**Kick-off: multi-payload firefighting drone for the rental fleet**

Our customer rents equipment to fire brigades and industrial sites. They want a battery-powered multirotor drone that carries extinguisher bottles, a tank or a hose lance to places where crews can't stand. Crews change weekly and the aircraft will be knocked, soaked and set down hard. We expect to build 100 a year. This is a premium product: cost matters, but after safety and uptime.

**Work**
- Payload 25 kg, up to 340 mm wide and 270 mm tall, fitted underneath while the aircraft stands on the ground. Payloads are swapped often and need power and a control line.
- Hover for 12 minutes with full payload; cruise at 10 m/s.
- The customer's chargers serve 14-cell lithium packs, 51.8 V nominal. Keep to that.

**Size and mass**
- At most 2.7 m from rotor tip to rotor tip, measured across the widest diagonal, ready to fly.
- Packed for the van, without payload: within 950 x 950 mm of floor and 850 mm high.
- At most 33 kg with battery and without payload, so that two people can lift it.

**Safety and hard use**
- If one motor or its electronics fails at full payload, the aircraft must still come down under control.
- Ground crew must be able to stop all rotors without relying on the flight software.
- It must survive a landing at 1.5 m/s with full payload.
- Rain, stray hose spray and air up to 45 °C must not stop it.

**Handling**
- One person readies it for flight and changes the battery without tools.
- The customer's depot replaces a blade, motor, motor controller or leg with hand tools and no soldering.

Processes and suppliers are open. Please come back with a layout, the sums behind it and an honest list of what still needs testing.

## Design

## What 25 kg asks of the rotors

I aim at 26 kg for the aircraft but reckon with 30, so take-off is at 55 kg at worst. I size the motors for hover at 54 kg, and control needs about twice that thrust: 2 x 54 x 9.81 / 4 = 265 N at each of four corners. That force sizes the arms. Landing at 1.5 m/s brings 0.5 x 55 x 1.5² = 62 J into the undercarriage.

## Eight rotors inside 2.7 m

Surviving a dead motor calls for more than four rotors. The packed size then decides how the arms move.

| Choice | Taken | Rejected | Why it loses |
|---|---|---|---|
| Rotors | Four coaxial pairs, 914 mm; 1,430 + 914 = 2,344 mm across | Eight single rotors in a ring | At the same 1,011 mm pitch: 2 x 1,321 + 914 = 3,556 mm |
| | | Four single rotors | One failure leaves a corner without lift |
| Arm fold | Downward by 94° | Sideways, along the body | Lift wouldn't close the joint; an upright pin and its lugs would carry the whole bending moment |
| Battery | Box between the legs, opened at the rear | On top, under the canopy | Each change would open the electronics to the rain |
| Tubes | Thin 7075 | Carbon fibre | Saves about 0.4 kg in the arms, but clamps and cross holes suit metal better, and a dent shows |

Adjacent rotors clear each other by 97 mm. The fold pins stand 611 mm above the ground, so the hanging arms stop 230 mm short of it.

## An arm joint that thrust closes

The 8 mm fold pin lies 25 mm below the tube's axis. Lift therefore presses the sleeves' end faces together: 265 N x 0.318 m = 84 N m, or about 1.8 kN at the top of the joint, 47 mm from the pin. The latch only has to hold the arm's weight and shocks. It is a hand lever and link that pass dead centre by 8° and rest on a lug. A fine-threaded eye sets the link's length and so the preload.

The stub tube is 40 mm with a 1.2 mm wall. Its weakest section is the antenna hole, 486 mm inboard of the rotors: 265 x 0.486 = 129 N m over 1,090 mm³ gives 118 MPa. The hole's edge sees at most about three times that, 354 MPa, where 7075-T6 yields at about 500; its fatigue life is still to be worked out. The outer tube bends less and has a 1 mm wall.

## Motors, blades and what they have in hand

Each propeller sits directly on a bought 9616 outrunner set (100 rpm/V) in our own base and bell.

| Axis | Needs | Has |
|---|---|---|
| Rotor, hover at 54 kg | 2.7 N m, 2,900 rpm | 2.9 N m lasting |
| Rotor, full thrust | 6 N m, 4,200 rpm | 7.6 N m for 3 s |
| Rotor, one motor dead | 2.7 x 1.33 = 3.6 N m | 2.9 N m lasting |
| Arm fold | 84 N m | End faces in contact |
| Blade fold | Stay put when parked | About 0.9 N m of friction |

With one motor dead, its corner and the opposite one drop to two thirds of their hover thrust, on one rotor each, and the other two corners rise to four thirds. All six working rotors then pull 1.33 times hover thrust.

Forward flight rocks each propeller. I estimate 9.8 N m at 10 m/s. Over bearings 17.5 mm apart that is 560 N on each. The bearing tower stands on a 4 mm fillet, and a spoke runs from it to each mounting screw.

Blades pivot on M5 bolts, so spin opens them and a strike can push them back. The sleeves in their eyes are stainless, as wet carbon fibre corrodes aluminium. I estimate a pull of 4.7 kN at 4,200 rpm. The bolt is in double shear: 4,700 / (2 x 14.2) = 165 MPa on average in the thread. Bending, preload and fatigue come on top, and must be worked out before release.

## Hanging the load without using the shell

Two T-rails, 110 mm apart, take the payload's shoe from the front, with stops and holes for lock pins. Their forked ends grip the two cross tubes directly. With 61 N from each fork and 25 N from each battery saddle, a 16 x 1.5 mm cross tube sees at most about 11.9 N m / 227 mm³ = 52 MPa in hover. Full thrust doubles that to 104 MPa, against a yield of about 500. Clamps pass this to the legs, and the leg sockets bear on the lower deck through windows in the hull.

The pack slides in on metal runners, meets two stops and is caught by a sprung pin. The door, on four captive thumb screws, is a second barrier.

## Pieces and how they are made

At 100 aircraft a year, sheet, tube and milled parts avoid most tooling. Moulds go where the shape needs them.

| Pieces | Material | Process and what it asks |
|---|---|---|
| Canopy, hull | PC-ABS | Vacuum formed; 3° draft, 2 mm wall |
| Side panels, arm fairings | PA12 | Powder printed |
| Decks, box floor | 7075 | Laser cut |
| Arm, leg, skid and cross tubes | 7075 | Sawn, drilled where pinned, painted |
| Hinge halves, levers, hubs | 7075 | Milled; inside corners rounded for the cutter |
| Root blocks, mounts, sockets, clamps, controller housings | 6061 | Milled |
| Motor base, bell | 6061 | Turned, then milled |
| Hinge and latch pins, motor shafts | 420 stainless | Turned, hardened, ground |
| Links, link eyes | 42CrMo4 | Milled, threaded, nickel plated |
| Blades, 1,600 a year | Carbon fibre in epoxy | Layers pressed in heated moulds; roots solid, eyes bored |
| Skid tees | PA6-GF30 | Injection moulded, seats bored |
| Feet | Foam rubber | Pressed in a mould |
| Box lid, walls, door | Phenolic laminate | Routed |
| Gaskets, grips | Foam, silicone | Laser cut |

Bought: battery and socket, stators and magnets, 6901 bearings, flight controller, radio, receivers, regulators, height sensor, plugs and fasteners.

## Power, signals and a separate stop

The pack feeds a board between the decks, with a 60 A fuse for each controller. Full thrust takes about 56 A each. Every controller has its own throttle and stop wires; upper and lower rotors have separate CAN buses.

Six cables pass each hinge. The power wires run 19.4 mm from the pin, so folding draws up to 19.4 x 1.64 = 32 mm of slack from the stub.

A latching button or a remote receiver with its own transmitter puts voltage on the stop wires and shuts off the gate drivers without software. The button is for rotors at rest; the remote is for flight.

Silicone grips shut the tubes on both sides of the open hinge, and three valves drain the hull. Finned housings carry off the controllers' heat.

## Building and repairing it

Box first, then cross tubes, legs and skids; hull with deck and root blocks; power board; stubs; complete arms; propellers; avionics and canopy; battery last.

In the depot, the propeller comes off and the motor's four screws are reached through windows in its bell. Supply, phase and signal leads end in plugs beneath it. A leg slides out downward once its skid is off, its pinch screws are loose and its two pins are driven out; the aircraft must stand about 0.3 m higher for that. On the rear right leg the two ties of the height sensor's lead are cut first.

## Check against the brief

| Target | Verdict |
|---|---|
| 25 kg payload | To be load tested; the sums cover arms, cross tubes and motors |
| Payload 340 x 270 mm | Met: 380 wide beside the height sensor's beam, 308 under the rails |
| Payload power and control | Met: socket under the nose, with 51.8 V through a 10 A fuse and a pulse line |
| 12 min hover | To be flown: 0.8 x 42 Ah / 146 A = 13.8 min at 54 kg, but the current is an estimate |
| 10 m/s cruise | To be tested; the rocking moment is only estimated |
| 51.8 V, 14 cells | Met |
| 2.7 m across | Met: 2.34 m |
| Packed size | Met: about 820 x 820 x 755 mm |
| 33 kg | Estimated at 30 kg, against my own budget of 26; to be weighed |
| One motor lost | To be tested; the others run 24% above their lasting torque, so it must land at once; how long they bear that, hot from hover, must first be worked out |
| Independent stop | Provided, but the remote's receiver draws its 5 V through the flight controller; it must get a supply of its own, then be tested |
| 1.5 m/s landing | Not shown: 1.7 m/s is only my estimate; the stresses in tees, legs and cross tubes at 62 J must be worked out, then drop tested |
| Rain, spray, 45 °C | To be tested; the battery box is slotted, so pack and mated plug are specified to IP65, against water jets |
| No tools for set-up and battery | Met for tools: levers, a knob and thumb screws; the levers' hand force isn't worked out, so set-up by one person is to be tried |
| Depot repair | Met by layout; leg change to be tried |
| 100 a year, premium cost | Processes suit the volume; not costed |

Weak spots, all of them still open:
- Hover uses 93% of the motors' lasting torque at 54 kg, and about 95% at 55. The torque is an estimate, so the motors' heat must be measured over 12 minutes of hover at 55 kg in air at 45 °C. If they overheat, a larger stator must go in.
- Moulded in PPS-GF40, the blades would flutter at an estimated 5,000 rpm, not far above the 4,200 limit, and the eye's bore would see 52 MPa in hover, against a fatigue strength of 65. So they are carbon fibre, which costs more. Layers at 45° make them about three times as stiff in twist, which should lift flutter to 5,000 x √3 = 8,700 rpm. A thrown blade can kill, so flutter speed and fatigue life must be proven on a spin stand before release or any flight near people.
- One battery and one main plug feed everything. If either fails in flight, 55 kg falls, so the need to land safely after such a failure is missed. Before release the 42 Ah must be split over two packs with a plug each, within the 30 kg I reckon with, and a landing with full payload shown on either pack alone. Still to be worked out are cells that give some 150 A from 21 Ah, a switch that parts a failed pack from the sound one, and room for the second pack's tracks, latch, socket and leads. The model still has the single pack and plug.
- The controllers' signal plugs are handled in repairs and need a static discharge test before release, and surge clamps on their lines if they fail it.

design.py (build123d, millimetres) builds the pieces and their assembly, and ends with product, the parts list, where each made piece names the folder of its shop programs. Its other words: bodies: what moves as one, the first standing still; joins: how the copies of a body hold; joints: a tree, each at 0 in the pose drawn; flexible: thin and springy; stops: copies that meet at the end of a range; loops: pins that close a linkage; cables: drawn only; order: each copy with the way it comes from, and how far; show: about six seconds of the product at work; carries: the load of its use; yearly: how many are made in a year; spec: the ratings, loads, sizes and flows of such a product; drives: what moves each axis; tools: tool points with their payload; balances: it walks, flies, swims or balances. Part 1 of 4:

FILE: design.py
"""Coaxial firefighting multirotor: four arms that fold down, eight rotors, battery box and skids."""

import math
from collections import defaultdict
from functools import cache
from itertools import product as pairs

from build123d import *


# ---------------------------------------------------------------- airframe; the nose points to -x
ARM_Z, HINGE_R, FOLD = 636, 397, 94  # height of the arms' axes, radius of the fold pins, angle folded
ARMS = {"front left": 225, "rear left": 315, "rear right": 45, "front right": 135}
ANTENNA_ARMS = ("front left", "rear right")
TUBE_D, STUB_TUBE_WALL, ARM_TUBE_WALL, SEAT_PLAY = 40, 1.2, 1, 0.1
SEAT_D = TUBE_D + SEAT_PLAY
CLEAR = {3: 3.4, 4: 4.5, 5: 5.5, 6: 6.6}  # ISO 273, medium
PITCH = {3: 0.5, 4: 0.7, 5: 0.8, 6: 1, 8: 1.25}
SLIT, PIN_PLAY, LEAD_IN = 1.5, 0.05, 0.5

ROOT_R, NOSE_X, EAR_T = 188, 203, 45
CANOPY_Y, HULL_Y = 140, 126
HULL_Z, HULL_TOP, CANOPY_Z = 608, 656, 657.5
SHELL, SHELL_DRAFT, SHELL_R, SHOULDER_R = 2, 3, 5, 4
CROWN_Z, CROWN_ALONG_R, CROWN_ACROSS_R = 741, 315, 600
FLANK = ((72, 741), (120, 690), (170, 664.5))  # y, z of the hollow flank below the arch
SCOOP_TOP, SCOOP_FOOT, SCOOP_OUT = (66, 88, 720), (56, 94, 696), (100, 135, 680)
GLASS_FOOT, GLASS_TOP, BROW = (-186, 24, 676), (-169, 13, 740), (-159, 15, 748)
CAP_END, RIDGE_END = (-104, 31, 755), (-27, 70, 737)
PANE_FRAME, PANE_DEPTH = 3, 1.5  # the sunk panes in the hood's front and sides
CHIN_TOP, CHIN_Y, CHIN_LEAN = 635, 46, 14  # the sunk chin under the nose
TAIL_FRONT, TAIL_BACK, TAIL_RIM = (10, 34, 742), (200, 40, 669), (100, 70, 724)  # the channel between the arches
APRON_FRONT, APRON_RISE = (-197, 44, 668), 5
CANOPY_SCREW_X, CANOPY_SCREW_Z = 55, 665
GASKET_W, GASKET_T = 3, 2.4  # 3/32 inch foam, squeezed to 1.5
SEAL_W, SEAL_LOW, SEAL_HIGH = 54, 23.5, 25  # behind each notch: width, below and above the tube's axis
SEAL_T, SEAL_SQUEEZE = 5, 1.8
NOTCH_W, NOTCH_Z = 41, 615  # for the stub tubes
PANEL_FOOT, PANEL_BACK, PANEL_SILL_Z, PANEL_X = 122.5, 131, 623, 66
LOUVRE_FROM, LOUVRE_TO, LOUVRE_W, LOUVRE_PITCH = (33, 632), (57, 628), 2, 4.5
BUTTON_X, BUTTON_Z = 50, 645
SILL_SCREW_X, SILL_SCREW_Z, SILL_GRIP = 10, 616, 8
ROD_X, ROD_Y, ROD_Z, ROD_D, ROD_L = 22, 135, 619, 8, 146  # radio antennas
LEAD_HOLES, LEAD_D, GROMMET_D = ((142, -67), (142, -47)), 10.5, 14  # main leads of 25 mm2
OUTLET_AT, OUTLET_D = (-127, 0), 12  # payload socket
DRAINS = ((-160, 0), (0, 0), (160, 0))  # in the nose, under the power board and in the tail

# Centre frame
DECK_T, UPPER_DECK_T, DECK_HALF, DECK_LOBE = 2, 3, 82, 33  # thrust stretches the lower deck and squeezes the upper
LOWER_DECK_R, UPPER_DECK_R = 180, 138
DECK_Z = HULL_Z + SHELL
BLOCK_FROM, BLOCK_TO, BLOCK_W, BLOCK_H, BLOCK_LANDS, BLOCK_WALL = 80, 160, 58, 48, (15, 8), 2
STUB_FROM, STUB_PIN_R, STUB_PIN_L = BLOCK_FROM + 2, 90.5, 45  # the tube stops on a shoulder, and a pin between the decks clocks it
BLOCK_SCREWS = list(pairs((85, 128), (-24.5, 24.5)))
BLOCK_DOWELS, DOWEL_D, DOWEL_L = ((85, -17), (85, 17)), 5, 8  # they carry the arm's moment into the decks
DOWEL_CLEAR = DOWEL_D + 0.1
UPPER_DECK_Z = ARM_Z + BLOCK_H / 2
POWER_BOARD, POWER_HOLE, SPACER_L, BOARD_T = 100, 43, 8, 1.6
POWER_Z = DECK_Z + DECK_T + SPACER_L
PLUG_T, PLUG_R, PLUG_PIN = 9, 38, 3.6  # each drive plug beside its arm's axis, its back from the centre, half its pitch
PLUG_PIN_R = PLUG_R + 2.1
CAN_PLUG_AT = (44, 24)  # from the centre, and beside each arm's axis
LUG_Y, LUG_PITCH, TERMINAL_H = 10, 19, 13.5  # each main lead's two-hole lug lies on two terminals of 250 A
TERMINAL_PINS, TERMINAL_PITCH, TERMINAL_HOLE = 5, 2.54, 1.475  # five rows of five press-fit pins each
BOARD_PLUGS = {"upper drives": (20.5, -20.5), "lower drives": (20.5, 20.5), "left regulator": (0, -34), "right regulator": (0, 34),
               "arming button": (0, -47), "stop button": (0, 47), "stop receiver": (-20.5, -20.5), "height sensor": (-20.5, 20.5),
               "payload": (-34, 0), "payload signal": (-47, 0)}
PILOT_AT, PILOT_SIZE, PILOT_FEET, DAMPER_H = (-22, 0), (76, 54, 24), list(pairs((-31, 31), (-33, 33))), 15
DECK_WINDOW_AT, DECK_WINDOW = (52, 0), (30, 56)
UNIT_SCREW = 16  # radio, receivers and regulators: two M3 in the underside, this far from the middle
RADIO_AT, RECEIVER_AT, STOP_RECEIVER_AT, REGULATOR_X, REGULATOR_Y = (-10, -60), (-10, 60), (-86, 0), 44, 48

# Stubs: radius, width, height, fullness of the fairing's section
STUB_ROWS = ((197, 58, 52, 8), (216, 55, 50, 7), (236, 51.5, 48, 5), (256, 47.5, 45.5, 3.2),
             (276, 44.5, 43.6, 2.3), (296, 43, 43, 2))
STUB_COLLAR, STUB_WALL, STUB_BORE = (188.5, 61, 55), 1.4, 40.3
POST_R, POST_D, POST_H, POST_SEAT = 229, 19, 54, 26.5  # satellite antenna

# ---------------------------------------------------------------- arm hinge; x outboard from the fold pin, z up in flight
SLEEVE_D, SLEEVE_L, FACE_X, PIN_Z, RIB_R = 45, 61, 8, -25, 4.2
FIXED_END, MOVING_END = FACE_X - SLEEVE_L, SLEEVE_L
FIXED_STEP, MOVING_STEP, FIXED_SEAT, MOVING_SEAT = -22, 30, -12, 18
FIXED_BORE, MOVING_BORE, SPIGOT_D, SPIGOT_L = 34, 30, 33.4, 5
KNUCKLE_R, KNUCKLE_W, FORK_W, FORK_GAP, FORK_X, FORK_ROOF, HEEL_R = 8, 16, 32, 18.2, -11.5, -14, 17.5
PINCH_L, PINCH_Z, PINCH_SCREW_Z, PINCH_SCREWS = 22, -32, -27.8, (5, 16)
SLIT_SAW_D, SLIT_L, SLIT_TOP = 50, 10, -17
FIXED_POST_X, MOVING_POST_X, CROSS_POST_D = -35, 40, 6
PIN_D, PIN_HEAD_D, BUSH_D, BUSH_FLANGE_D, BUSH_FLANGE, BUSH_L = 8, 10.5, 10, 14, 1, 7
LATCH_Z, LATCH_GAP, LEVER_L, LATCH_R, LAND_Z = 30.5, 10.5, 66.5, 5, 22.8
LEVER_W, LINK_W, LINK_SLOT, LINK_EYE_R, LINK_T, LATCH_PIN_D = 18, 7, 7.4, 4, 3, 4
LEVER_UNDER, LEVER_BACK, LINK_ROOF, LINK_ROOM = 6.5, 6, LINK_EYE_R + 0.5, (LEVER_L / 2, LEVER_L + LINK_EYE_R)
DEAD_ANGLE = 4.1  # the arm's lug stands this far above the lever's pivot, so the shut lever lies as far below level
EYE_L, EYE_T, EYE_THREAD, STUD_D, STUD_PITCH, STUD_L, STUD_IN, STUD_NECK = 12, 6, 6.5, 4, 0.5, 7, 5.5, (3.3, 1)  # M4 x 0.5
# The link is drawn at the length that just shuts the joint. It is then screwed out by half turns, 0.4 to 0.65 in all: 0.25 takes up
# the pins' play, and the rest springs the lever, which presses the faces together with 700 N or more
LOCK_ANGLE = math.degrees(math.asin((LEVER_UNDER - LATCH_R) / LATCH_GAP))  # 8 degrees past dead centre, lever on its stop
LINK_L = math.hypot(LEVER_L * math.cos(math.radians(LOCK_ANGLE)) - LATCH_GAP, LEVER_L * math.sin(math.radians(LOCK_ANGLE)))
POWER_WIRE, PHASE_WIRE, REGULATOR_WIRE, COAX = 4, 3.5, 1.6, 2  # 12 AWG, 14 AWG, 22 AWG, RG178
SIGNAL_WIRE, LIGHT_WIRE, THIN_WIRE = 3, 2.5, 1  # shielded cable, two-core cable, single core: 26 to 28 AWG, for JST GH contacts
PLUS_LANE, MINUS_LANE, CAN_LANE = (6.5, -5.6), (2.2, -5.6), (2, -9.6)  # y and z of the cables through the hinge
GRIP_T, GRIP_SQUEEZE, GRIP_HOLE = 5, 0.4, 0.9  # a hole that seals is this share of its cable's diameter
# A grip in each stub's inner end, against the stub pin, keeps out the water that the open hinge lets in
STUB_GRIP_T, STUB_GRIP_SQUEEZE = 8, 0.6
INNER_HOLE, OUTER_HOLE, SIGNAL_HOLE, COAX_HOLE = (5.4, -10.3), (11.5, -6.5), (9.5, 1), (5, 9)  # y and z of the cables in it

# ---------------------------------------------------------------- pod; the origin is where rotor axis and tube cross
POD_X, MOUNT_END, MOUNT_TOP, MOUNT_FLOOR, MOUNT_AF, MOUNT_WALL = 318, 44, 46, 20.5, 84, 1.5
MOUNT_INSIDE = MOUNT_FLOOR + MOUNT_WALL
MOUNT_GAP, NECK_X, NECK_W, NECK_MOUTH = 0.5, -62, 56, 36
NECK_RECESS_AT, NECK_RECESS, SADDLE_POCKET_Z, SADDLE_POCKET = (-56.5, 29.5), (8, 13, 7), 17, (13.6, 6.8, 17)
MOUNT_BOLT_X, MOUNT_BOLT_Y, MOUNT_BED_D, CABLE_HOLE_D = (-24, 0, 24), 26, TUBE_D - 0.02, 24
MOUNT_DOWEL_X, MOUNT_DOWEL_Z, MOUNT_DRAIN = 30, 17, (6, 1.5)  # the dowel clocks the rotor's axis on the tube
ESC_X, ESC_W, ESC_LOW, ESC_TOP, ESC_FLOOR, ESC_WALL, LID_T = -164, 56, 23.3, 52, 46.3, 1.6, 1
LID_GASKET_T, LID_GASKET_GAP, LID_GASKET_W = 1.5, 1, 4
ESC_BEVEL, ESC_TAB_X, ESC_TAB_T, ESC_TAB_SCREWS = 4, -41.5, 3, [(-56, -22), (-56, 22)]
FIN_FROM, FIN_PITCH, FIN_GAP, FIN_COUNT, FIN_ROOT = -157, 4.2, 3, 22, 47.8
BRACKET_X, BRACKET_Z, BRACKET_T, BRACKET_THREAD = (-140, -97), 27, 2, 4.8
LID_SCREWS = list(pairs((-147, -90, -65.5), (-24.6, 24.6)))
ESC_BOARD, ESC_BOARD_X, ESC_BOARD_Z, ESC_EAR_W = (94, 41), -114.5, 41, 8
ESC_BOARD_SCREWS = [(-43, 0), *pairs((6, 36), (-21.8, 21.8))]  # four of them press the bridge on to its pad
PAD_X, PAD_SIZE, PAD_T, PAD_SEAT = 29, (34, 35.6), 1, 0.8
PHASE_PAD_X, PHASE_PAD_Y, SUPPLY_PAD_X, CAN_X, CAN_Y = -86.5, 12.5, -120.8, -154.5, 12
# The controller's leads leave through a seal in its end wall, and end in keyed plugs under the motor
LEAD_SEAL, LEAD_SEAL_T, LEAD_SEAL_Z, SEAL_PHASE_Z, SEAL_OUTER_Y = (31, 14), 3, 32, 35, 11
POD_PLUG_Z, PHASE_PLUG_Z, PHASE_PIN, SMALL_PLUG_Y, RISER_Y = 29, 39.5, 6.5, 13, 7.5
PHASE_PLUG, SIGNAL_PLUG, LIGHT_PLUG = (28, 21, 8), (22, 8), (22, 6.5)
PHASE_PLUG_X, POD_PLUG_X, CRADLE_X, CRADLE = -42, -48, -38, (44, 23.6, 8)
CAP_T, CAP_L, LENS_D, LENS_H, LIGHT_BOARD_D = 6, 14, 30, 12, 26
LENS_FLUTES, LENS_FLUTE_W, LENS_FLUTE_R, LENS_FLUTE_Z = 12, 3, 12.5, 13

# Outrunner 9616, 36 slots, 40 poles, 100 rpm/V; z from the underside of its base
BASE_D, BASE_FLOOR, BASE_WALL, BASE_RIM, BASE_TOP, BASE_VENTS, BASE_VENT_Z = 98, 3, 1.5, 7, 27, 18, 3.5
TOWER_D, TOWER_FOOT_R, BASE_SPOKE_W, BASE_WEB = 29, 4, 9, 1  # the bearings' tower and the floor that carries it
STATOR_D, STATOR_BORE, STATOR_Z, STATOR_H, SLOTS, POLES = 96, 60, 13, 16, 36, 40
BELL_D, RING_BORE, RING_Z, RING_H, MAGNET_BORE = 104, 101, 11, 22, 97
BELL_UNDER, BELL_TOP, BELL_BOSS_D, BELL_BOSS_TOP, BELL_WINDOWS, BELL_VENTS = 35.5, 38, 34, 45, 8, 16
SHAFT_D, PILOT_D, PILOT_H, BEARING_D, BEARING_W, BEARING_Z = 12, 14, 3, 24, 6, (3.5, 21)
SHIM_T, CLIP_GROOVE_D, CLIP_T = 0.5, 11.5, 1  # DIN 988 shim, DIN 471 circlip
SHAFT_BORE, SHAFT_BORE_TOP, BASE_BRIM = 8, 42, 1.5
MOTOR_PCD, HUB_PCD, PHASE_SLOT_X, PHASE_SLOT, PHASE_PITCH = 46, 23, 35.8, (18, 6.5), 5

# Propeller 36 x 11.5; z from the top of the bell's boss
BLADE_BOLT, HUB_W, HUB_T, HUB_BLOCK, ROOT_T, WASHER_T, BLADE_SLEEVE_D = 33, 30, 4, 34, 11, 1, 10
HUB_PLATE_T, HUB_POST_GAP, BLADE_EYE_R = 3, 8, 15.3
BLEND_FROM, BLEND_TO, ROOT_FULLNESS = 16, 52, 6  # between these spans the root's rounded bar runs out into the aerofoil
# two disc springs DIN 2093 in series press each root between its washers with about 400 N, for 0.9 N m of friction
DISC_BORE, DISC_D, DISC_T, DISC_GAP = 10.2, 20, 0.8, 2.2  # 2.7 high when free, 1.6 when flat
HUB_GAP = ROOT_T + 2 * WASHER_T + DISC_GAP
# span, leading edge, trailing edge, thickness, pitch angle, rise
BLADE_ROWS = ((-16, 15, -15, 12, 0, 0), (-4, 15, -15, 12, 0, 0), (8, 15, -15, 11.8, 0, 0), (16, 15, -15, 10.6, 0, 0),
              (26, 15.3, -15.3, 7.6, 0.5, 0), (38, 17.1, -17.3, 5.8, 5, 0), (52, 20, -22, 5.8, 14, 0),
              (70, 23, -30, 5.8, 21, 0), (90, 24.5, -34.5, 5.8, 23, -0.3), (115, 25, -34, 5.7, 19.5, -0.8),
              (150, 25.5, -31, 5.5, 15.3, -1.6), (190, 26, -27.5, 5.1, 12.2, -2.6), (230, 26.3, -24.5, 4.7, 10, -3.7),
              (270, 26.3, -21.5, 4.3, 8.7, -4.8), (310, 26, -17.5, 3.9, 7.7, -6), (345, 25, -14, 3.5, 7, -7.2),
              (375, 22.5, -12, 3.1, 6.5, -8.6), (398, 18.5, -11, 2.6, 6.1, -10.5), (413, 14, -10.6, 2.2, 5.9, -12.8),
              (424, 8.5, -10.4, 1.8, 5.8, -15.5))
BLADE_EDGE = 0.9
UPPER_SPLAY, LOWER_SPLAY = (0.5, 0), (3, 0.8)
PUSHED_IN = {"rear right upper blade 2": 3}

# ---------------------------------------------------------------- undercarriage
LEG_D, SKID_D, CROSS_D = 25, 20, 16
LEG_WALL, SKID_WALL, CROSS_WALL = 1, 1.5, 1.5
LEG_X, SKID_Y, SKID_Z, SKID_L, SPLAY, CROSS_Z = 111, 322, 22, 538, 20, 336
SOCKET_D, SOCKET_L, SOCKET_FLANGE, SOCKET_WEDGE, SOCKET_STOP, SOCKET_LUG = 30, 52, (54, 31), 11.5, 14, (10, 22.5)
SOCKET_LAND, SOCKET_GRIP = (50, 24, 5), 5.5  # the land passes the hull and bears on the deck
LEG_PIN_D, LEG_PIN_L, SOCKET_PIN_Z = 4, 28, -36  # battery and payload hang on these pins
SOCKET_SCREWS = list(pairs((-21, 21), (-5.5, 5.5)))
CLAMP_H, CLAMP_WEB, CLAMP_NOSE_D, CLAMP_SHOULDER, CLAMP_REACH, CLAMP_SEAT = 44, -10, 21, 23, 50, 20
CLAMP_EAR_W, CLAMP_SCREWS = 10, ((44, 14.5), (44, -14.5), (29, -14.5))
TEE_WALL, TEE_H, TEE_L, TEE_EAR, TEE_BOLTS = 2.6, 44, 46, 3.6, list(pairs((-18.5, 18.5), (16.5, 39.5)))
FOOT_D, FOOT_BORE, FOOT_L, FOOT_GROOVES = 44, SKID_D - 1.5, 62, (20, 42)
BOX, BOX_Z, BOX_H, PANEL_T = 260, 347, 152, 2
CORNER, CORNER_HOLE = 14, 9.5
SLOT_W, SLOT_PITCH, ROUTED_R = 14, 35, 3.2
FOOT_NOTCH, TOP_NOTCH, TOP_NOTCH_X = (30, 4), (18, 5), 35
BUMPER, BUMPER_Z = (7, 28, 12), 390
SADDLE_Y, SADDLE_W, SADDLE_SCREW = 104, 8, 13
FLOOR_SCREWS, FLOOR_BAND = (-75, -25, 25, 75), 16  # rails and tracks are screwed to the floor's cross bands
RAIL_Y, RAIL_L, RAIL_DROP, RAIL_HEAD, RAIL_WEB, RAIL_FLANGE = 55, 230, 35, (9, 10), 3, (168, 26, 3.5)
BATTERY, BATTERY_RUNNER, RUNNER_RAMP, RUNNER_NOTCH = (236, 196, 100), (6, 8), (10, 4), (6, 4.5)
BATTERY_HEAD, BATTERY_STOP = (82, 160, 41), (33, 10, 12)
TRACK_L, TRACK_SHELF, TRACK_WALL, TRACK_PLAY, TRACK_SCREW_Y = 180, 4, 2.5, 0.4, 12  # the battery slides in these
# The battery's latch, under the left track: how far ahead of the middle, and out from the battery's side
PLUNGER_AT, PLUNGER_D, PLUNGER_CATCH, PLUNGER_STROKE, PLUNGER_SCREW, PLUNGER_FLANGE = (50, 3.2), 5, 3.5, 5, 14, (38, 14, 2.5)
# The height sensor stands outboard of any load, on the rear cross tube; its lead runs up the leg
RANGER_AT, RANGER_SIZE, RANGER_SCREW_Y, RANGER_EYE_D, RANGER_SADDLE_Y, RANGER_PLATE_T = (70, 205), (26, 46, 18), 18, 22, 144, 3
RANGER_LEAD_D, RANGER_LEAD_HOLE, TIE_Z, TIE_W, TIE_T = 4, (48, 108), (440, 505), 3.6, 1
DOOR_FERRULE_D, DOOR_SCREW_L = 5.5, 9
ISOLATOR_AT, ISOLATOR, ISOLATOR_SCREWS = (20, -57), (30, 32, 16), list(pairs((-36, 9), (-21.5, 21.5)))  # the main socket, on the lid
MAIN_PLUG, MAIN_PLUG_DROP = (14, 26, 12), 12  # the socket's mouth looks aft, this far below the lid's top
GUIDE_AT, GUIDE, GUIDE_SCREW, GUIDE_RAKE = (119, -55), (20, 38, 20), 8, 25
TOP_BLOCKS, FOOT_BLOCKS = (-65, 65), (-65, 0, 65)  # along each side wall

SIDE, END = Plane.XZ, Plane.YZ
UP, DOWN = (0, 0, 1), (0, 0, -1)
X, Y, NEG_X, NEG_Y = (1, 0, 0), (0, 1, 0), (-1, 0, 0), (0, -1, 0)
ON_FLOOR = (Align.CENTER, Align.CENTER, Align.MIN)
HANGING = (Align.CENTER, Align.CENTER, Align.MAX)


def sin(degrees):
    return math.sin(math.radians(degrees))


def cos(degrees):
    return math.cos(math.radians(degrees))


def polar(radius, degrees):
    return radius * cos(degrees), radius * sin(degrees)


def turned(x, y, degrees):
    return x * cos(degrees) - y * sin(degrees), x * sin(degrees) + y * cos(degrees)


def leg_y(z):
    """How far a leg's axis stands from the middle at that height."""
    return SKID_Y - (z - SKID_Z) * sin(SPLAY) / cos(SPLAY)


MOTOR_SCREWS = [polar(MOTOR_PCD / 2, a) for a in range(45, 360, 90)]
HUB_SCREWS = [polar(HUB_PCD / 2, a) for a in range(45, 360, 90)]
BLOCK_HOLES = [turned(r, t, a) for a in ARMS.values() for r, t in BLOCK_SCREWS]
DOWEL_HOLES = [turned(r, t, a) for a in ARMS.values() for r, t in BLOCK_DOWELS]
LEG_TOPS = [(sx * LEG_X, sy * leg_y(HULL_Z)) for sx, sy in pairs((-1, 1), (-1, 1))]
LEG_HOLES = [(x + u, y + v) for x, y in LEG_TOPS for u, v in SOCKET_SCREWS]
LATCH_EYE = (LATCH_GAP * cos(DEAD_ANGLE), LATCH_Z + LATCH_GAP * sin(DEAD_ANGLE))
POWER_HOLES = [turned(POWER_HOLE, POWER_HOLE, a) for a in ARMS.values()]
UNITS = {"Radio": [RADIO_AT], "Satellite receiver": [RECEIVER_AT], "Stop receiver": [STOP_RECEIVER_AT],
         "Regulator": [(REGULATOR_X, -REGULATOR_Y), (REGULATOR_X, REGULATOR_Y)]}
LEG_L = round((HULL_Z - SKID_Z) / cos(SPLAY) - SOCKET_STOP - SKID_D / 2 - TEE_WALL, 1)
CROSS_L = round(2 * (leg_y(CROSS_Z) - CLAMP_SEAT) - 1)
CORNER_AT = BOX / 2 - PANEL_T - CORNER_HOLE
WALL_H = BOX_H - 2 * PANEL_T


# ================================================================ features that many pieces share
def hole(at, along, d, depth):
    """A plain hole from a point, cut in the part being built."""
    add(Solid.make_cylinder(d / 2, depth, Plane(at, z_dir=along)), mode=Mode.SUBTRACT)


def lead_in(at, along, d):
    add(Solid.make_cone(d / 2 + LEAD_IN, d / 2 - LEAD_IN, 2 * LEAD_IN, Plane(at, z_dir=along)), mode=Mode.SUBTRACT)


def seat(at, along, d, depth):
    """A hole for a tube, pin or bearing, chamfered at its mouth."""
    hole(at, along, d, depth)
    lead_in(at, along, d)


def tapped(at, along, size, depth):
    """A blind thread, with the tap drill's hole two pitches deeper."""
    hole(at, along, size, depth)
    hole(at, along, size - PITCH[size], depth + 2 * PITCH[size])


def corners(sketch, inside):
    """The sharp corners of a sketch: those that point into it, or those that point out."""
    found = []
    for face in sketch.faces():
        for vertex in face.vertices():
            at = Vector(vertex)
            ways = [e % 0 if (e @ 0 - at).length < 1e-4 else -(e % 1) for e in face.edges()
                    if not e.is_closed and min((e @ 0 - at).length, (e @ 1 - at).length) < 1e-4]
            if len(ways) == 2 and (between := ways[0] + ways[1]).length > 0.05:
                if face.is_inside(at + between.normalized() * 0.1) != inside:
                    found.append(vertex)
    return found


def outline(points):
    """A face through corners (x, y) or (x, y, radius)."""
    with BuildSketch() as sketch:
        area = sum(a[0] * b[1] - a[1] * b[0] for a, b in zip(points, [*points[1:], points[0]]))
        Polygon(*[p[:2] for p in points][::1 if area > 0 else -1], align=None)
        for x, y, radius in (p for p in points if len(p) > 2):
            fillet(sketch.vertices().sort_by_distance((x, y, 0))[0], radius)
    return sketch.sketch


def revolved(points):
    """A turned solid about z from its half section (radius, z)."""
    with BuildPart() as part:
        revolve(SIDE * outline(points), Axis.Z)
    return part.part


def plate(sketch, thickness):
    with BuildPart() as part:
        extrude(sketch, thickness, dir=UP)
    return part.part


def tube(d, wall, length, holes=()):
    """A cut length along x, with holes (x, way in, diameter, depth)."""
    with BuildPart() as part:
        with BuildSketch(END):
            Circle(d / 2)
            Circle(d / 2 - wall, mode=Mode.SUBTRACT)
        extrude(amount=length)
        for x, way, size, depth in holes:
            hole(Vector(x, 0, 0) - Vector(way) * (d / 2), way, size, depth)
    return part.part


def hexagon(across_flats):
    return RegularPolygon(across_flats / 2, 6, major_radius=False)


# ================================================================ shell
def shell_plan(waist, wall=0.0, draft=0.0):
    """The plan of canopy or hull: nose, four arm roots and the waist between them, set in by a wall and by the draft."""
    root, ear, nose, waist = (size - wall - draft for size in (ROOT_R, EAR_T, NOSE_X, waist))
    quarter = [(nose, root * math.sqrt(2) - nose, SHELL_R - wall), (*turned(root, ear, 45), SHELL_R - wall),
               (waist - ear * math.sqrt(2), waist, SHELL_R + wall)]
    half = quarter + [(-x, y, r) for x, y, r in reversed(quarter)]
    return outline(half + [(-x, -y, r) for x, y, r in half])


def facet(a, b, c, way):
    """The plane through three points whose normal leans to that way."""
    normal = (Vector(b) - Vector(a)).cross(Vector(c) - Vector(a))
    return Plane(a, z_dir=normal if normal.dot(Vector(way)) > 0 else -normal)


def twin(point):
    return point[0], -point[1], point[2]


def facetted(planes, inset):
    """All that lies behind these planes."""
    with BuildPart() as part:
        with Locations((0, 0, CANOPY_Z)):
            Box(500, 500, 240)
        for plane in planes:
            split(bisect_by=plane.offset(-inset), keep=Keep.BOTTOM)
    return part.part


def pane(corners, way, inset):
    """A recess in the facet through these corners, inside a frame. Its upper edge runs out gently, so that it leaves the plug."""
    face, middle = facet(*corners[:3], way), sum(map(Vector, corners), Vector()) / len(corners)
    walls = [Plane(face.offset(-PANE_DEPTH).origin, z_dir=-face.z_dir)]
    for a, b in zip(corners, [*corners[1:], corners[0]]):
        inward = face.z_dir.cross(Vector(b) - Vector(a)).normalized()
        inward *= math.copysign(1, inward.dot(middle - Vector(a)))
        slope = 11 if inward.Z < -0.2 else 30
        walls.append(Plane(Vector(a) + inward * PANE_FRAME, z_dir=-(face.z_dir * cos(slope) + inward * sin(slope))))
    return facetted(walls, -inset)


def crown(inset):
    """The canopy's back, arched along and across."""
    with BuildPart() as part:
        with BuildSketch(SIDE):
            with Locations((0, CROWN_Z - CROWN_ALONG_R)):
                Circle(CROWN_ALONG_R - inset)
            with Locations((0, CROWN_Z)):
                Rectangle(600, 260, mode=Mode.INTERSECT)
        across = Axis((0, 0, CROWN_Z - CROWN_ACROSS_R), (1, 0, 0))
        revolve(axis=across, revolution_arc=50)
    return part.part.rotate(across, -25)


def flank(inset):
    """What is taken off one side, below the arch."""
    with BuildPart() as part:
        with BuildSketch(END):
            arc = Edge.make_three_point_arc(*FLANK)
            with Locations(arc.arc_center):
                Circle(arc.radius + inset)
        extrude(amount=250, both=True)
    return part.part


@cache
def canopy_body(inset, below=0.0):
    """The canopy as a solid: its outside, or with the wall as inset its inside, which runs on below the rim."""
    lean = math.tan(math.radians(SHELL_DRAFT))
    hood = [facet(a, twin(a), b, (-1, 0, 9)) for a, b in ((GLASS_FOOT, GLASS_TOP), (GLASS_TOP, BROW), (BROW, CAP_END),
                                                          (CAP_END, RIDGE_END))]
    x, y, z = APRON_FRONT
    apron = [facet(APRON_FRONT, twin(APRON_FRONT), (x + 4, y, z + 9), (-1, 0, 0)), facet(CAP_END, twin(CAP_END), RIDGE_END, UP),
             Plane((RIDGE_END[0] + 20, 0, 0), z_dir=(1, 0, 0))]
    apron_edge = [APRON_FRONT, (RIDGE_END[0], RIDGE_END[1] + 2, RIDGE_END[2]), (-104, 51, 730)]
    scoops, panes = [], [pane([GLASS_FOOT, GLASS_TOP, twin(GLASS_TOP), twin(GLASS_FOOT)], (-1, 0, 0), inset)]
    for side in (1, -1):
        on = lambda *points: [(p[0], side * p[1], p[2]) for p in points]
        back = lambda p: (-p[0], p[1], p[2])
        hood += [facet(*on(GLASS_FOOT, GLASS_TOP, RIDGE_END), (0, side, 0)), facet(*on(BROW, CAP_END, RIDGE_END), (0, side, 0))]
        panes.append(pane(on(GLASS_FOOT, GLASS_TOP, RIDGE_END), (0, side, 0), inset))
        apron.append(facet(*on(*apron_edge), (0, side, 0)))
        scoops.append(facetted([facet(*on(SCOOP_TOP, back(SCOOP_TOP), SCOOP_FOOT), (0, -side, 0)),
                                facet(*on(SCOOP_FOOT, back(SCOOP_FOOT), SCOOP_OUT), DOWN),
                                facet(*on(SCOOP_TOP, SCOOP_FOOT, SCOOP_OUT), (1, 0, 0)),
                                facet(*on(*map(back, (SCOOP_TOP, SCOOP_FOOT, SCOOP_OUT))), (-1, 0, 0))], -inset))
    tail = facetted([facet(TAIL_FRONT, twin(TAIL_FRONT), TAIL_BACK, DOWN), facet(TAIL_FRONT, TAIL_BACK, TAIL_RIM, DOWN),
                     facet(*map(twin, (TAIL_FRONT, TAIL_BACK, TAIL_RIM)), DOWN)], -inset)
    with BuildPart() as part:
        add(crown(inset))
        add(tail, mode=Mode.SUBTRACT)
        add(crown(inset - APRON_RISE) & facetted(apron, inset))
        add(facetted(hood, inset) - panes)
        add([flank(inset), flank(inset).mirror(Plane.XZ), *scoops], mode=Mode.SUBTRACT)
        loft([Pos(0, 0, CANOPY_Z + h) * shell_plan(CANOPY_Y, inset, h * lean) for h in (-below, 110)], ruled=True, mode=Mode.INTERSECT)
        skirt = part.faces().filter_by(lambda face: face.bounding_box().min.Z < CANOPY_Z + 1)
        fillet(set(skirt.edges()) & set((part.faces() - skirt).edges()), SHOULDER_R - inset)
    return part.part


@cache
def make_canopy():
    with BuildPart() as part:
        add(canopy_body(0))
        add(canopy_body(SHELL, 10), mode=Mode.SUBTRACT)
        for sizes in CANOPY_HOLES:
            hole(*sizes)
    return part.part


@cache
def hull_body(inset, above=0.0):
    """The hull as a solid: its outside, or its inside, which runs on above the rim."""
    lean = math.tan(math.radians(SHELL_DRAFT))
    with BuildPart() as part:
        loft([Pos(0, 0, z) * shell_plan(HULL_Y, inset, (HULL_TOP - z) * lean) for z in (HULL_Z + inset, HULL_TOP + above)], ruled=True)
        fillet(part.faces().sort_by(Axis.Z)[0].edges(), SHELL + 2 - inset)
        chin = (lean * (HULL_TOP - CHIN_TOP) - NOSE_X, CHIN_Y, CHIN_TOP)
        cheeks = [Plane(at, z_dir=(cos(30), math.copysign(sin(30), at[1]), sin(CHIN_LEAN))) for at in (chin, twin(chin))]
        add(facetted([Plane(chin, z_dir=(cos(CHIN_LEAN), 0, sin(CHIN_LEAN))), *cheeks], -inset), mode=Mode.SUBTRACT)
    return part.part


def waist(side, x, z):
    """The hull's leaning side wall at that place, facing out."""
    y = HULL_Y - (HULL_TOP - z) * math.tan(math.radians(SHELL_DRAFT))
    return Plane((x, side * y, z), x_dir=(-side, 0, 0), z_dir=(0, side * cos(SHELL_DRAFT), -sin(SHELL_DRAFT)))


# the heads of the root blocks' screws and the legs' lands pass the hull and bear on the deck
HULL_HOLES = {11: BLOCK_HOLES, GROMMET_D: [*LEAD_HOLES, RANGER_LEAD_HOLE, *DRAINS], OUTLET_D: [OUTLET_AT]}
LEG_WINDOW = (SOCKET_LAND[0] + 1, SOCKET_LAND[1] + 1, SOCKET_LAND[2] + 0.5)
WAIST_HOLES = [(tuple(wall.origin + wall.z_dir), tuple(-wall.z_dir), d, 5) for side in (-1, 1)
               for wall, d in ((waist(side, -side * BUTTON_X, BUTTON_Z), 12), (waist(side, -ROD_X, ROD_Z), 6.2),
                               (waist(side, SILL_SCREW_X, SILL_SCREW_Z), CLEAR[3]))]
CANOPY_HOLES = [((x, side * CANOPY_Y, CANOPY_SCREW_Z), (0, -side, 0), CLEAR[3], 5) for side in (-1, 1)
                for x in (-CANOPY_SCREW_X, CANOPY_SCREW_X)]


@cache
def make_hull():
    with BuildPart() as part:
        add(hull_body(0))
        add(hull_body(SHELL, 10), mode=Mode.SUBTRACT)
        with BuildSketch(Plane.XY.offset(NOTCH_Z)):
            with PolarLocations(ROOT_R, 4, 45):
                Rectangle(20, NOTCH_W)
        extrude(amount=HULL_TOP - NOTCH_Z, mode=Mode.SUBTRACT)
        with BuildSketch(Plane.XY.offset(HULL_Z)):
            for d, points in HULL_HOLES.items():
                with Locations(*points):
                    Circle(d / 2)
            with Locations(*LEG_TOPS):
                RectangleRounded(*LEG_WINDOW)
        extrude(amount=SHELL, mode=Mode.SUBTRACT)
        for sizes in WAIST_HOLES:
            hole(*sizes)
    return part.part


@cache
def make_canopy_gasket():
    with BuildPart() as part:
        extrude(shell_plan(CANOPY_Y) - shell_plan(CANOPY_Y, GASKET_W), GASKET_T, dir=UP)
    return part.part


@cache
def make_stub_seal():
    """Hugs a stub tube and shuts the hull's notch from inside"""
    with BuildSketch() as sketch:
        with Locations((0, (SEAL_HIGH - SEAL_LOW) / 2)):
            RectangleRounded(SEAL_W, SEAL_LOW + SEAL_HIGH, 4)
        Circle(TUBE_D / 2 - SEAL_SQUEEZE, mode=Mode.SUBTRACT)
    return plate(sketch.sketch, SEAL_T)


def side_panel(side):
    """The recessed panel in the waist, with its stepped sill, its relief, its louvres and the lugs for the canopy."""
    lean = math.tan(math.radians(SHELL_DRAFT))
    way = -side  # the button is aft on the left, forward on the right
    with BuildPart() as part:
        with Locations((0, side * (PANEL_FOOT + CANOPY_Y) / 2, HULL_Z)):
            Box(2 * (CANOPY_Y - EAR_T * math.sqrt(2)), CANOPY_Y - PANEL_FOOT, HULL_TOP - HULL_Z, align=ON_FLOOR)
        add(hull_body(-0.2), mode=Mode.SUBTRACT)
        mouth, floor = (Plane.XZ.offset(-side * y) for y in (CANOPY_Y, PANEL_BACK))
        loft([mouth * outline([(-PANEL_X - 5, HULL_Z + 3, 3), (PANEL_X + 5, HULL_Z + 3, 3), (PANEL_X + 5, HULL_TOP - 1.5, 3),
                               (-PANEL_X - 5, HULL_TOP - 1.5, 3)]),
              floor * outline([(-PANEL_X + 8, PANEL_SILL_Z - 3, 3), (PANEL_X - 8, PANEL_SILL_Z - 3, 3), (PANEL_X - 5, HULL_TOP - 2.5, 3),
                               (-PANEL_X + 5, HULL_TOP - 2.5, 3)])],
             ruled=True, mode=Mode.SUBTRACT)
        louvre = [LOUVRE_FROM, LOUVRE_TO, (LOUVRE_TO[0], LOUVRE_TO[1] + LOUVRE_W), (LOUVRE_FROM[0], LOUVRE_FROM[1] + LOUVRE_W)]
        for relief in ([(-38, 651), (36, 651), (36, 644), (-2, 644), (-14, 637), (-26, 637)],
                       [(-50, 644), (-27, 624), (-4, 627), (20, 636.5), (33, 636.5), (57, 632.5), (57, 634.5), (33, 639), (19, 639),
                        (-6, 631), (-25, 629), (-46, 647)],
                       [(0, 623), (13, 629), (13, 631), (0, 625)], louvre, [(x, z - LOUVRE_PITCH) for x, z in louvre]):
            extrude(floor * outline([(way * x, z) for x, z in relief]), 2, dir=(0, side, 0))
        step = [(14, 618), (24, 626), (60, 620), (60, 618)]
        loft([floor * outline([(way * x, z) for x, z in step]),
              mouth * outline([(way * x, HULL_Z + 2 + (z - step[0][1]) / 10) for x, z in step])], ruled=True)
        for x in (-CANOPY_SCREW_X, CANOPY_SCREW_X):  # lugs behind the canopy's skirt
            face = CANOPY_Y - SHELL - 0.1
            extrude(END.offset(x) * outline([(side * (HULL_Y + 3), HULL_TOP - 1), (side * (face - 1.2), HULL_TOP - 1),
                                             (side * (face - 1.2), CANOPY_Z + 1),
                                             (side * (face - 0.1), CANOPY_Z + 2), (side * (face - 12 * lean), CANOPY_Z + 12),
                                             (side * (HULL_Y + 3), CANOPY_Z + 12)]), 5, both=True)
            hole((x, side * CANOPY_Y, CANOPY_SCREW_Z), (0, -side, 0), 4, 14)
        sill = waist(side, SILL_SCREW_X, SILL_SCREW_Z)
        hole(sill.origin, sill.z_dir, CLEAR[3], 20)
        hole(sill.offset(SILL_GRIP).origin, sill.z_dir, 6, 10)
        hole((way * BUTTON_X, side * CANOPY_Y, BUTTON_Z), (0, -side, 0), 7.2, 20)
        hole((way * BUTTON_X, side * (PANEL_BACK - 4), BUTTON_Z), (0, -side, 0), 11, 10)
        extrude(mouth * outline([(-ROD_X - 4.5, HULL_Z), (-ROD_X + 4.5, HULL_Z), (-ROD_X + 4.5, ROD_Z + 4.5, 4),
                                 (-ROD_X - 4.5, ROD_Z + 4.5, 4)]), 20, dir=(0, -side, 0), mode=Mode.SUBTRACT)
    return part.part


@cache
def make_left_panel():
    return side_panel(-1)


@cache
def make_right_panel():
    return side_panel(1)


# ================================================================ centre frame and stubs
def deck_outline(reach):
    lobe = [(DECK_HALF, -DECK_HALF, 8), (DECK_HALF, -DECK_LOBE, 8), (reach, -DECK_LOBE, 8), (reach, DECK_LOBE, 8),
            (DECK_HALF, DECK_LOBE, 8)]
    return outline([(*turned(x, y, a), r) for a in sorted(ARMS.values()) for x, y, r in lobe])


@cache
def make_lower_deck():
    with BuildSketch() as sketch:
        add(deck_outline(LOWER_DECK_R))
        RectangleRounded(68, 68, 10, rotation=45, mode=Mode.SUBTRACT)
        with PolarLocations(108, 4, 45):
            RectangleRounded(26, 32, 6, mode=Mode.SUBTRACT)
        with PolarLocations(58, 4, 45):
            RectangleRounded(24, 56, 6, mode=Mode.SUBTRACT)
        with Locations(*BLOCK_HOLES):
            Circle(CLEAR[4] / 2, mode=Mode.SUBTRACT)
        with Locations(*LEG_HOLES):
            Circle(5.4 / 2, mode=Mode.SUBTRACT)  # for clinch nuts M4
        with Locations(*DOWEL_HOLES):
            Circle(DOWEL_CLEAR / 2, mode=Mode.SUBTRACT)
        with Locations(*POWER_HOLES):
            Circle(4.2 / 2, mode=Mode.SUBTRACT)
    return plate(sketch.sketch, DECK_T)


@cache
def make_upper_deck():
    with BuildSketch() as sketch:
        add(deck_outline(UPPER_DECK_R))
        with Locations(DECK_WINDOW_AT):
            RectangleRounded(*DECK_WINDOW, 8, mode=Mode.SUBTRACT)
        with Locations(PILOT_AT):
            RectangleRounded(64, 44, 8, mode=Mode.SUBTRACT)
            with Locations(*PILOT_FEET):
                Circle(CLEAR[3] / 2, mode=Mode.SUBTRACT)
        with PolarLocations(110, 4, 45):
            RectangleRounded(34, 30, 6, mode=Mode.SUBTRACT)
        with Locations(*BLOCK_HOLES):
            Circle(CLEAR[4] / 2, mode=Mode.SUBTRACT)
        with Locations(*DOWEL_HOLES):
            Circle(DOWEL_CLEAR / 2, mode=Mode.SUBTRACT)
        with Locations(*[(x + d, y) for spots in UNITS.values() for x, y in spots for d in (-UNIT_SCREW, UNIT_SCREW)]):
            Circle(CLEAR[3] / 2, mode=Mode.SUBTRACT)
    return plate(sketch.sketch, UPPER_DECK_T)


@cache
def make_root_block():
    """Carries a stub tube between the decks; x is the radius from the aircraft's centre."""
    middle, length = (BLOCK_FROM + BLOCK_TO) / 2, BLOCK_TO - BLOCK_FROM
    with BuildSketch() as window:
        with Locations((middle + (BLOCK_LANDS[0] - BLOCK_LANDS[1]) / 2, 0)):
            Rectangle(length - sum(BLOCK_LANDS), BLOCK_W - 2 * BLOCK_WALL)
        for x, y in BLOCK_SCREWS[2:]:
            with Locations((x, math.copysign(abs(y) + 4, y))):
                SlotOverall(16, 8, rotation=90, mode=Mode.SUBTRACT)
        offset(amount=-5.2)
        offset(amount=5.2)
    with BuildPart() as part:
        with BuildSketch():
            with Locations((middle, 0)):
                RectangleRounded(length, BLOCK_W, 3)
            add(window.sketch, mode=Mode.SUBTRACT)
        extrude(amount=BLOCK_H / 2, both=True)
        seat((BLOCK_TO, 0, 0), (-1, 0, 0), SEAT_D, BLOCK_TO - STUB_FROM)
        hole((BLOCK_TO, 0, 0), (-1, 0, 0), TUBE_D - 2 * STUB_TUBE_WALL, length)
        hole((STUB_PIN_R, 0, BLOCK_H / 2), DOWN, DOWEL_D, BLOCK_H)
        for (x, y), side in pairs(BLOCK_SCREWS, (-1, 1)):
            tapped((x, y, side * BLOCK_H / 2), (0, 0, -side), 4, 10)
        for (x, y), side in pairs(BLOCK_DOWELS, (-1, 1)):
            for d, depth in ((DOWEL_D, DOWEL_L - 1.5), (DOWEL_D - 0.2, DOWEL_L - 0.5)):
                hole((x, y, side * BLOCK_H / 2), (0, 0, -side), d, depth)
    return part.part


STUB_TUBE_L, ARM_TUBE_L = HINGE_R + FIXED_SEAT - STUB_FROM, POD_X + MOUNT_END - MOVING_SEAT
STUB_TUBE_HOLES = [(HINGE_R + FIXED_POST_X - STUB_FROM, (0, 1, 0), CROSS_POST_D, TUBE_D), (POST_R - STUB_FROM, DOWN, 8.5, 4),
                   (STUB_PIN_R - STUB_FROM, DOWN, DOWEL_CLEAR, TUBE_D)]
ARM_TUBE_HOLES = [(MOVING_POST_X - MOVING_SEAT, (0, 1, 0), CROSS_POST_D, TUBE_D), (POD_X - MOVING_SEAT, DOWN, CABLE_HOLE_D - 2, TUBE_D),
                  (POD_X + MOUNT_DOWEL_X - MOVING_SEAT, DOWN, DOWEL_CLEAR, TUBE_D)]

@cache
def make_stub_tube():
    return tube(TUBE_D, STUB_TUBE_WALL, STUB_TUBE_L, STUB_TUBE_HOLES)


@cache
def make_arm_tube():
    return tube(TUBE_D, ARM_TUBE_WALL, ARM_TUBE_L, ARM_TUBE_HOLES)


STUB_GRIP_HOLES = [(side * y, z, GRIP_HOLE * d) for side in (-1, 1)
                   for (y, z), d in ((INNER_HOLE, POWER_WIRE), (OUTER_HOLE, POWER_WIRE), (SIGNAL_HOLE, SIGNAL_WIRE))]
ANTENNA_GRIP_HOLES = [*STUB_GRIP_HOLES, (*COAX_HOLE, GRIP_HOLE * COAX)]


def stub_grip(holes):
    """Shuts a stub tube and seals round each cable. A knife slit from each hole to the rim lets in cables that have their plugs on,
    and the squeeze shuts it again; the slits aren't drawn"""
    with BuildSketch() as sketch:
        Circle(TUBE_D / 2 - STUB_TUBE_WALL + STUB_GRIP_SQUEEZE)
        for y, z, d in holes:
            with Locations((y, z)):
                Circle(d / 2, mode=Mode.SUBTRACT)
    return plate(sketch.sketch, STUB_GRIP_T)


@cache
def make_stub_grip():
    return stub_grip(STUB_GRIP_HOLES)


@cache
def make_antenna_grip():
    return stub_grip(ANTENNA_GRIP_HOLES)


def oval(x, width, height, fullness):
    """A section across x: 2 is an ellipse, more is squarer."""
    reach = lambda a: (abs(2 * cos(a) / width) ** fullness + abs(2 * sin(a) / height) ** fullness) ** (-1 / fullness)
    return Wire(Edge.make_spline([Vector(x, *polar(reach(a), a)) for a in range(-90, 270, 10)], periodic=True, parameters=list(range(37))))


def stub_fairing(antenna):
    """Blends the square arm root into the round tube; x is the radius from the aircraft's centre."""
    start, collar_w, collar_h = STUB_COLLAR
    end, last = HINGE_R + FIXED_END - 0.3, STUB_ROWS[-1]
    rows = [*STUB_ROWS, ((last[0] + end) / 2, *last[1:]), (end, *last[1:])]
    with BuildPart() as part:
        add(Solid.make_loft([oval(*row) for row in rows]))
        add(Solid.make_loft([oval(x, collar_w, collar_h, rows[0][3]) for x in (start, rows[0][0] + 1)], ruled=True))
        room = Solid.make_loft([oval(x, w - 2 * STUB_WALL, h - 2 * STUB_WALL, n) for x, w, h, n in [(start + 2, *rows[0][1:]), *rows[1:4]]])
        add(room, mode=Mode.SUBTRACT)
        if antenna:
            add(Solid.make_cylinder(POST_D / 2 + 1.5, POST_SEAT - 16, Plane((POST_R, 0, 16))))
            hole((POST_R, 0, POST_SEAT), DOWN, 7, 12)
        hole((start, 0, 0), (1, 0, 0), STUB_BORE, end - start)
    return part.part


@cache
def make_stub_fairing():
    return stub_fairing(False)


@cache
def make_antenna_fairing():
    return stub_fairing(True)


# ================================================================ arm hinge and latch
def sleeve_section(*ribs):
    """The round sleeve with ribs (width, reach) above or below it."""
    with BuildSketch() as sketch:
        Circle(SLEEVE_D / 2)
        for width, reach in ribs:
            with Locations((0, reach / 2)):
                Rectangle(width, abs(reach))
        fillet(corners(sketch.sketch_local, True), RIB_R)
    return sketch.sketch


def tangent(point, centre, radius, side):
    """Where a line from the point touches a circle; side 1 keeps the circle on its right."""
    dx, dy = point[0] - centre[0], point[1] - centre[1]
    x, y = polar(radius, math.degrees(math.atan2(dy, dx) - side * math.acos(radius / math.hypot(dx, dy))))
    return centre[0] + x, centre[1] + y


def pinch(end, way):
    """Slit and screw holes of the pinch lug at that end of a sleeve; way points into the sleeve."""
    with BuildSketch() as saw:
        with Locations((end, SLIT_TOP - SLIT_SAW_D / 2)):
            SlotCenterToCenter(2 * SLIT_L, SLIT_SAW_D)
    extrude(SIDE * saw.sketch, SLIT / 2, both=True, mode=Mode.SUBTRACT)
    for x in PINCH_SCREWS:
        hole((end + way * x, 0, PINCH_SCREW_Z), (0, 1, 0), CLEAR[3], KNUCKLE_W)
        hole((end + way * x, 0, PINCH_SCREW_Z), (0, -1, 0), 3, KNUCKLE_W)


@cache
def make_fixed_hinge():
    pivot, pin, lug_foot, fork_foot = (0, LATCH_Z), (0, PIN_Z), (-11, LAND_Z), (-HEEL_R, PIN_Z)
    with BuildSketch() as side:
        add(outline([(FIXED_END, LAND_Z), (*lug_foot, 3.2), tangent(lug_foot, pivot, LATCH_R, 1),
                     tangent((FACE_X, LAND_Z), pivot, LATCH_R, -1), (FACE_X, LAND_Z),
                     (FACE_X, PIN_Z), tangent(fork_foot, pin, KNUCKLE_R, -1), (*fork_foot, 3.2), (FIXED_END + PINCH_L, PIN_Z, 3.2),
                     (FIXED_END + PINCH_L, PINCH_Z, 2), (FIXED_END, PINCH_Z, 2)]))
        with Locations(pivot):
            Circle(LATCH_R)
        with Locations(pin):
            Circle(KNUCKLE_R)
    with BuildPart() as part:
        extrude(END.offset(FIXED_END) * sleeve_section((KNUCKLE_W, -45)), FIXED_STEP - FIXED_END, dir=(1, 0, 0))
        extrude(END.offset(FIXED_STEP) * sleeve_section((FORK_W, -45), (LINK_W, 45)), FACE_X - FIXED_STEP, dir=(1, 0, 0))
        extrude(SIDE * side.sketch, SLEEVE_D, both=True, mode=Mode.INTERSECT)
        seat((FIXED_END, 0, 0), (1, 0, 0), SEAT_D, FIXED_SEAT - FIXED_END)
        seat((FACE_X, 0, 0), (-1, 0, 0), FIXED_BORE, SLEEVE_L)
        gap = FORK_GAP / 2
        extrude(Plane.XY.offset(FORK_ROOF) * outline([(FORK_X, -gap, 3.2), (FACE_X, -gap), (FACE_X, gap), (FORK_X, gap, 3.2)]), 25,
                dir=DOWN, mode=Mode.SUBTRACT)
        with Locations((FORK_X, 0, PIN_Z)):  # the heel of the folded arm stops on this face
            Box(24, FORK_GAP, 10, align=HANGING, mode=Mode.SUBTRACT)
        for (x, z), d in ((pin, PIN_D), (pivot, LATCH_PIN_D), ((FIXED_POST_X, 0), CROSS_POST_D)):
            hole((x, SLEEVE_D, z), (0, -1, 0), d, 2 * SLEEVE_D)
        lead_in((0, FORK_W / 2, PIN_Z), (0, -1, 0), PIN_D)
        pinch(FIXED_END, 1)
    return part.part


@cache
def make_moving_hinge():
    eye, pin, lug_foot, lug_root = LATCH_EYE, (0, PIN_Z), (23, LAND_Z), (FACE_X, LAND_Z + 1.4)
    heel = lambda r: (-r * cos(FOLD), PIN_Z - r * sin(FOLD))
    with BuildSketch() as side:
        add(outline([(FACE_X, LAND_Z - 1), (*lug_root, 3.2), tangent(lug_root, eye, LATCH_R, 1), tangent(lug_foot, eye, LATCH_R, -1),
                     (*lug_foot, 3.2), (MOVING_END, LAND_Z),
                     (MOVING_END, PINCH_Z, 2), (MOVING_END - PINCH_L, PINCH_Z, 2), (MOVING_END - PINCH_L, PIN_Z, 3.2), (18, PIN_Z, 3.2),
                     (5.5, heel(HEEL_R)[1], 2), heel(HEEL_R), pin, (0, PIN_Z + KNUCKLE_R), (FACE_X, PIN_Z + KNUCKLE_R)]))
        with Locations(eye):
            Circle(LATCH_R)
        with Locations(pin):
            Circle(KNUCKLE_R)
        fillet(side.vertices().sort_by_distance((*heel(KNUCKLE_R), 0))[0], 3.2)
    with BuildPart() as part:
        extrude(END.offset(FACE_X) * sleeve_section((KNUCKLE_W, -45), (LEVER_W, 45)), MOVING_STEP - FACE_X, dir=(1, 0, 0))
        extrude(END.offset(MOVING_STEP) * sleeve_section((KNUCKLE_W, -45)), MOVING_END - MOVING_STEP, dir=(1, 0, 0))
        with Locations((0, 0, PIN_Z)):
            Box(2 * FACE_X, KNUCKLE_W, 40)
        with Locations((0, 0, eye[1])):
            Box(2 * FACE_X, LEVER_W, 2 * LATCH_R)
        extrude(SIDE * side.sketch, SLEEVE_D, both=True, mode=Mode.INTERSECT)
        with BuildSketch(END.offset(FACE_X)):  # half a spigot centres the closed joint
            Circle(SPIGOT_D / 2)
            Rectangle(SPIGOT_D, SPIGOT_D, align=(Align.CENTER, Align.MIN), mode=Mode.INTERSECT)
        extrude(amount=-SPIGOT_L)
        seat((MOVING_END, 0, 0), (-1, 0, 0), SEAT_D, MOVING_END - MOVING_SEAT)
        hole((MOVING_END, 0, 0), (-1, 0, 0), MOVING_BORE, MOVING_END)
        with Locations((eye[0], 0, eye[1] - LATCH_R)):
            Box(30, LINK_SLOT, 15, align=ON_FLOOR, mode=Mode.SUBTRACT)
        for (x, z), d in ((pin, BUSH_D), (eye, LATCH_PIN_D), ((MOVING_POST_X, 0), CROSS_POST_D)):
            hole((x, SLEEVE_D, z), (0, -1, 0), d, 2 * SLEEVE_D)
        for side in (-1, 1):
            lead_in((0, side * KNUCKLE_W / 2, PIN_Z), (0, -side, 0), BUSH_D)
        pinch(MOVING_END, -1)
    return part.part


PIN_R, PIN_L, PIN_THREAD = (PIN_D - PIN_PLAY) / 2, FORK_W + 0.2, 10
HINGE_PIN = [(0, 2), (PIN_HEAD_D / 2 - 0.8, 2), (PIN_HEAD_D / 2, 1.2), (PIN_HEAD_D / 2, 0), (PIN_R, 0), (PIN_R, 0.5 - PIN_L),
             (PIN_R - 0.5, -PIN_L), (0, -PIN_L)]
BUSH_R = (BUSH_D + 0.04) / 2  # the pair is reamed by hand, in line, once it is pressed in
HINGE_BUSH = [(PIN_D / 2, BUSH_FLANGE), (BUSH_FLANGE_D / 2, BUSH_FLANGE), (BUSH_FLANGE_D / 2, 0), (BUSH_R, 0), (BUSH_R, 0.5 - BUSH_L),
              (BUSH_R - 0.3, -BUSH_L), (PIN_D / 2, -BUSH_L)]
LATCH_PIN_R, LATCH_GROOVE, LATCH_GROOVE_W, LATCH_GROOVE_D = (LATCH_PIN_D - PIN_PLAY) / 2, LEVER_W + 0.2, 0.65, 3.2  # DIN 6799 3.2
LATCH_PIN = [(0, 1.4), (3, 1.4), (3.5, 0.9), (3.5, 0), (LATCH_PIN_R, 0), (LATCH_PIN_R, -LATCH_GROOVE - 1.7),
             (LATCH_PIN_R - 0.3, -LATCH_GROOVE - 2), (0, -LATCH_GROOVE - 2)]


@cache
def make_hinge_pin():
    with BuildPart() as part:
        add(revolved(HINGE_PIN))
        tapped((0, 0, -PIN_L), UP, 5, PIN_THREAD)
    return part.part


@cache
def make_hinge_bush():
    return revolved(HINGE_BUSH)


def ring(bore, outside, low, high):
    return revolved([(bore / 2, low), (outside / 2, low), (outside / 2, high), (bore / 2, high)])


@cache
def make_latch_pin():
    with BuildPart() as part:
        add(revolved(LATCH_PIN))
        add(ring(LATCH_GROOVE_D, 6, -LATCH_GROOVE - LATCH_GROOVE_W, -LATCH_GROOVE), mode=Mode.SUBTRACT)
    return part.part


@cache
def make_latch_lever():
    """The pivot is the origin; the link's pin lies along x, and the finger hook beyond it. Its back bears 5 kN in the link."""
    with BuildSketch() as side:
        add(outline([(-9, LEVER_UNDER, 1.5), (-LATCH_R, LEVER_UNDER, 2.1), (-LATCH_R, 0), (LATCH_R, 0), (LATCH_R, LEVER_UNDER, 2.1),
                     (16, LEVER_UNDER), (LEVER_L - LATCH_R, 2.4, 2.1),
                     (LEVER_L - LATCH_R, 0), (LEVER_L + LATCH_R, 0), (LEVER_L + LATCH_R, 4, 2.1), (LEVER_L + 15, -0.5, 5),
                     (LEVER_L + 24, 6), (LEVER_L + 22.7, 7.8), (LEVER_L + 14.8, 2.2, 2.8), (LEVER_L + 3, 7.8, 8),
                     (18, LEVER_UNDER + LEVER_BACK, 30), (-9, LEVER_UNDER + LEVER_BACK, 2)]))
        with Locations((0, 0), (LEVER_L, 0)):
            Circle(LATCH_R)
    with BuildPart() as part:
        extrude(SIDE * side.sketch, LEVER_W / 2, both=True)
        with Locations((0, 0, LEVER_UNDER)):
            Box(18, LINK_SLOT, 15, align=HANGING, mode=Mode.SUBTRACT)
        with BuildSketch(Plane.XY.offset(LINK_ROOF)):
            SlotCenterPoint((sum(LINK_ROOM) / 2, 0), (LINK_ROOM[1], 0), LINK_SLOT)
        extrude(amount=-15, mode=Mode.SUBTRACT)
        for x in (0, LEVER_L):
            hole((x, LEVER_W, 0), (0, -1, 0), LATCH_PIN_D, 2 * LEVER_W)
    return part.part


STUD_TO = LINK_L - EYE_L + STUD_IN
STUD_FROM = STUD_TO - STUD_L
LINK_STUD = [(0, STUD_TO), (STUD_D / 2 - 0.4, STUD_TO), (STUD_D / 2, STUD_TO - 0.4), (STUD_D / 2, STUD_FROM + STUD_NECK[1]),
             (STUD_NECK[0] / 2, STUD_FROM + STUD_NECK[1]), (STUD_NECK[0] / 2, STUD_FROM), (0, STUD_FROM)]


def link_bar(end):
    """The link's eye and flat bar, which flares to a collar and ends there."""
    with BuildPart() as part:
        with BuildSketch(SIDE) as side:
            half = [(0, LINK_T / 2), (STUD_FROM - 6, LINK_T / 2), (STUD_FROM - 1, STUD_D / 2 + 0.5), (end, STUD_D / 2 + 0.5)]
            add(outline(half + [(x, -z) for x, z in reversed(half)]))
            Circle(LINK_EYE_R)
            fillet(corners(side.sketch_local, True), 3.2)
            Circle(LATCH_PIN_D / 2, mode=Mode.SUBTRACT)
        extrude(amount=LINK_W / 2, both=True)
    return part.part


@cache
def make_latch_link():
    with BuildPart() as part:
        add(link_bar(STUD_FROM))
        add(END * revolved(LINK_STUD))
    return part.part
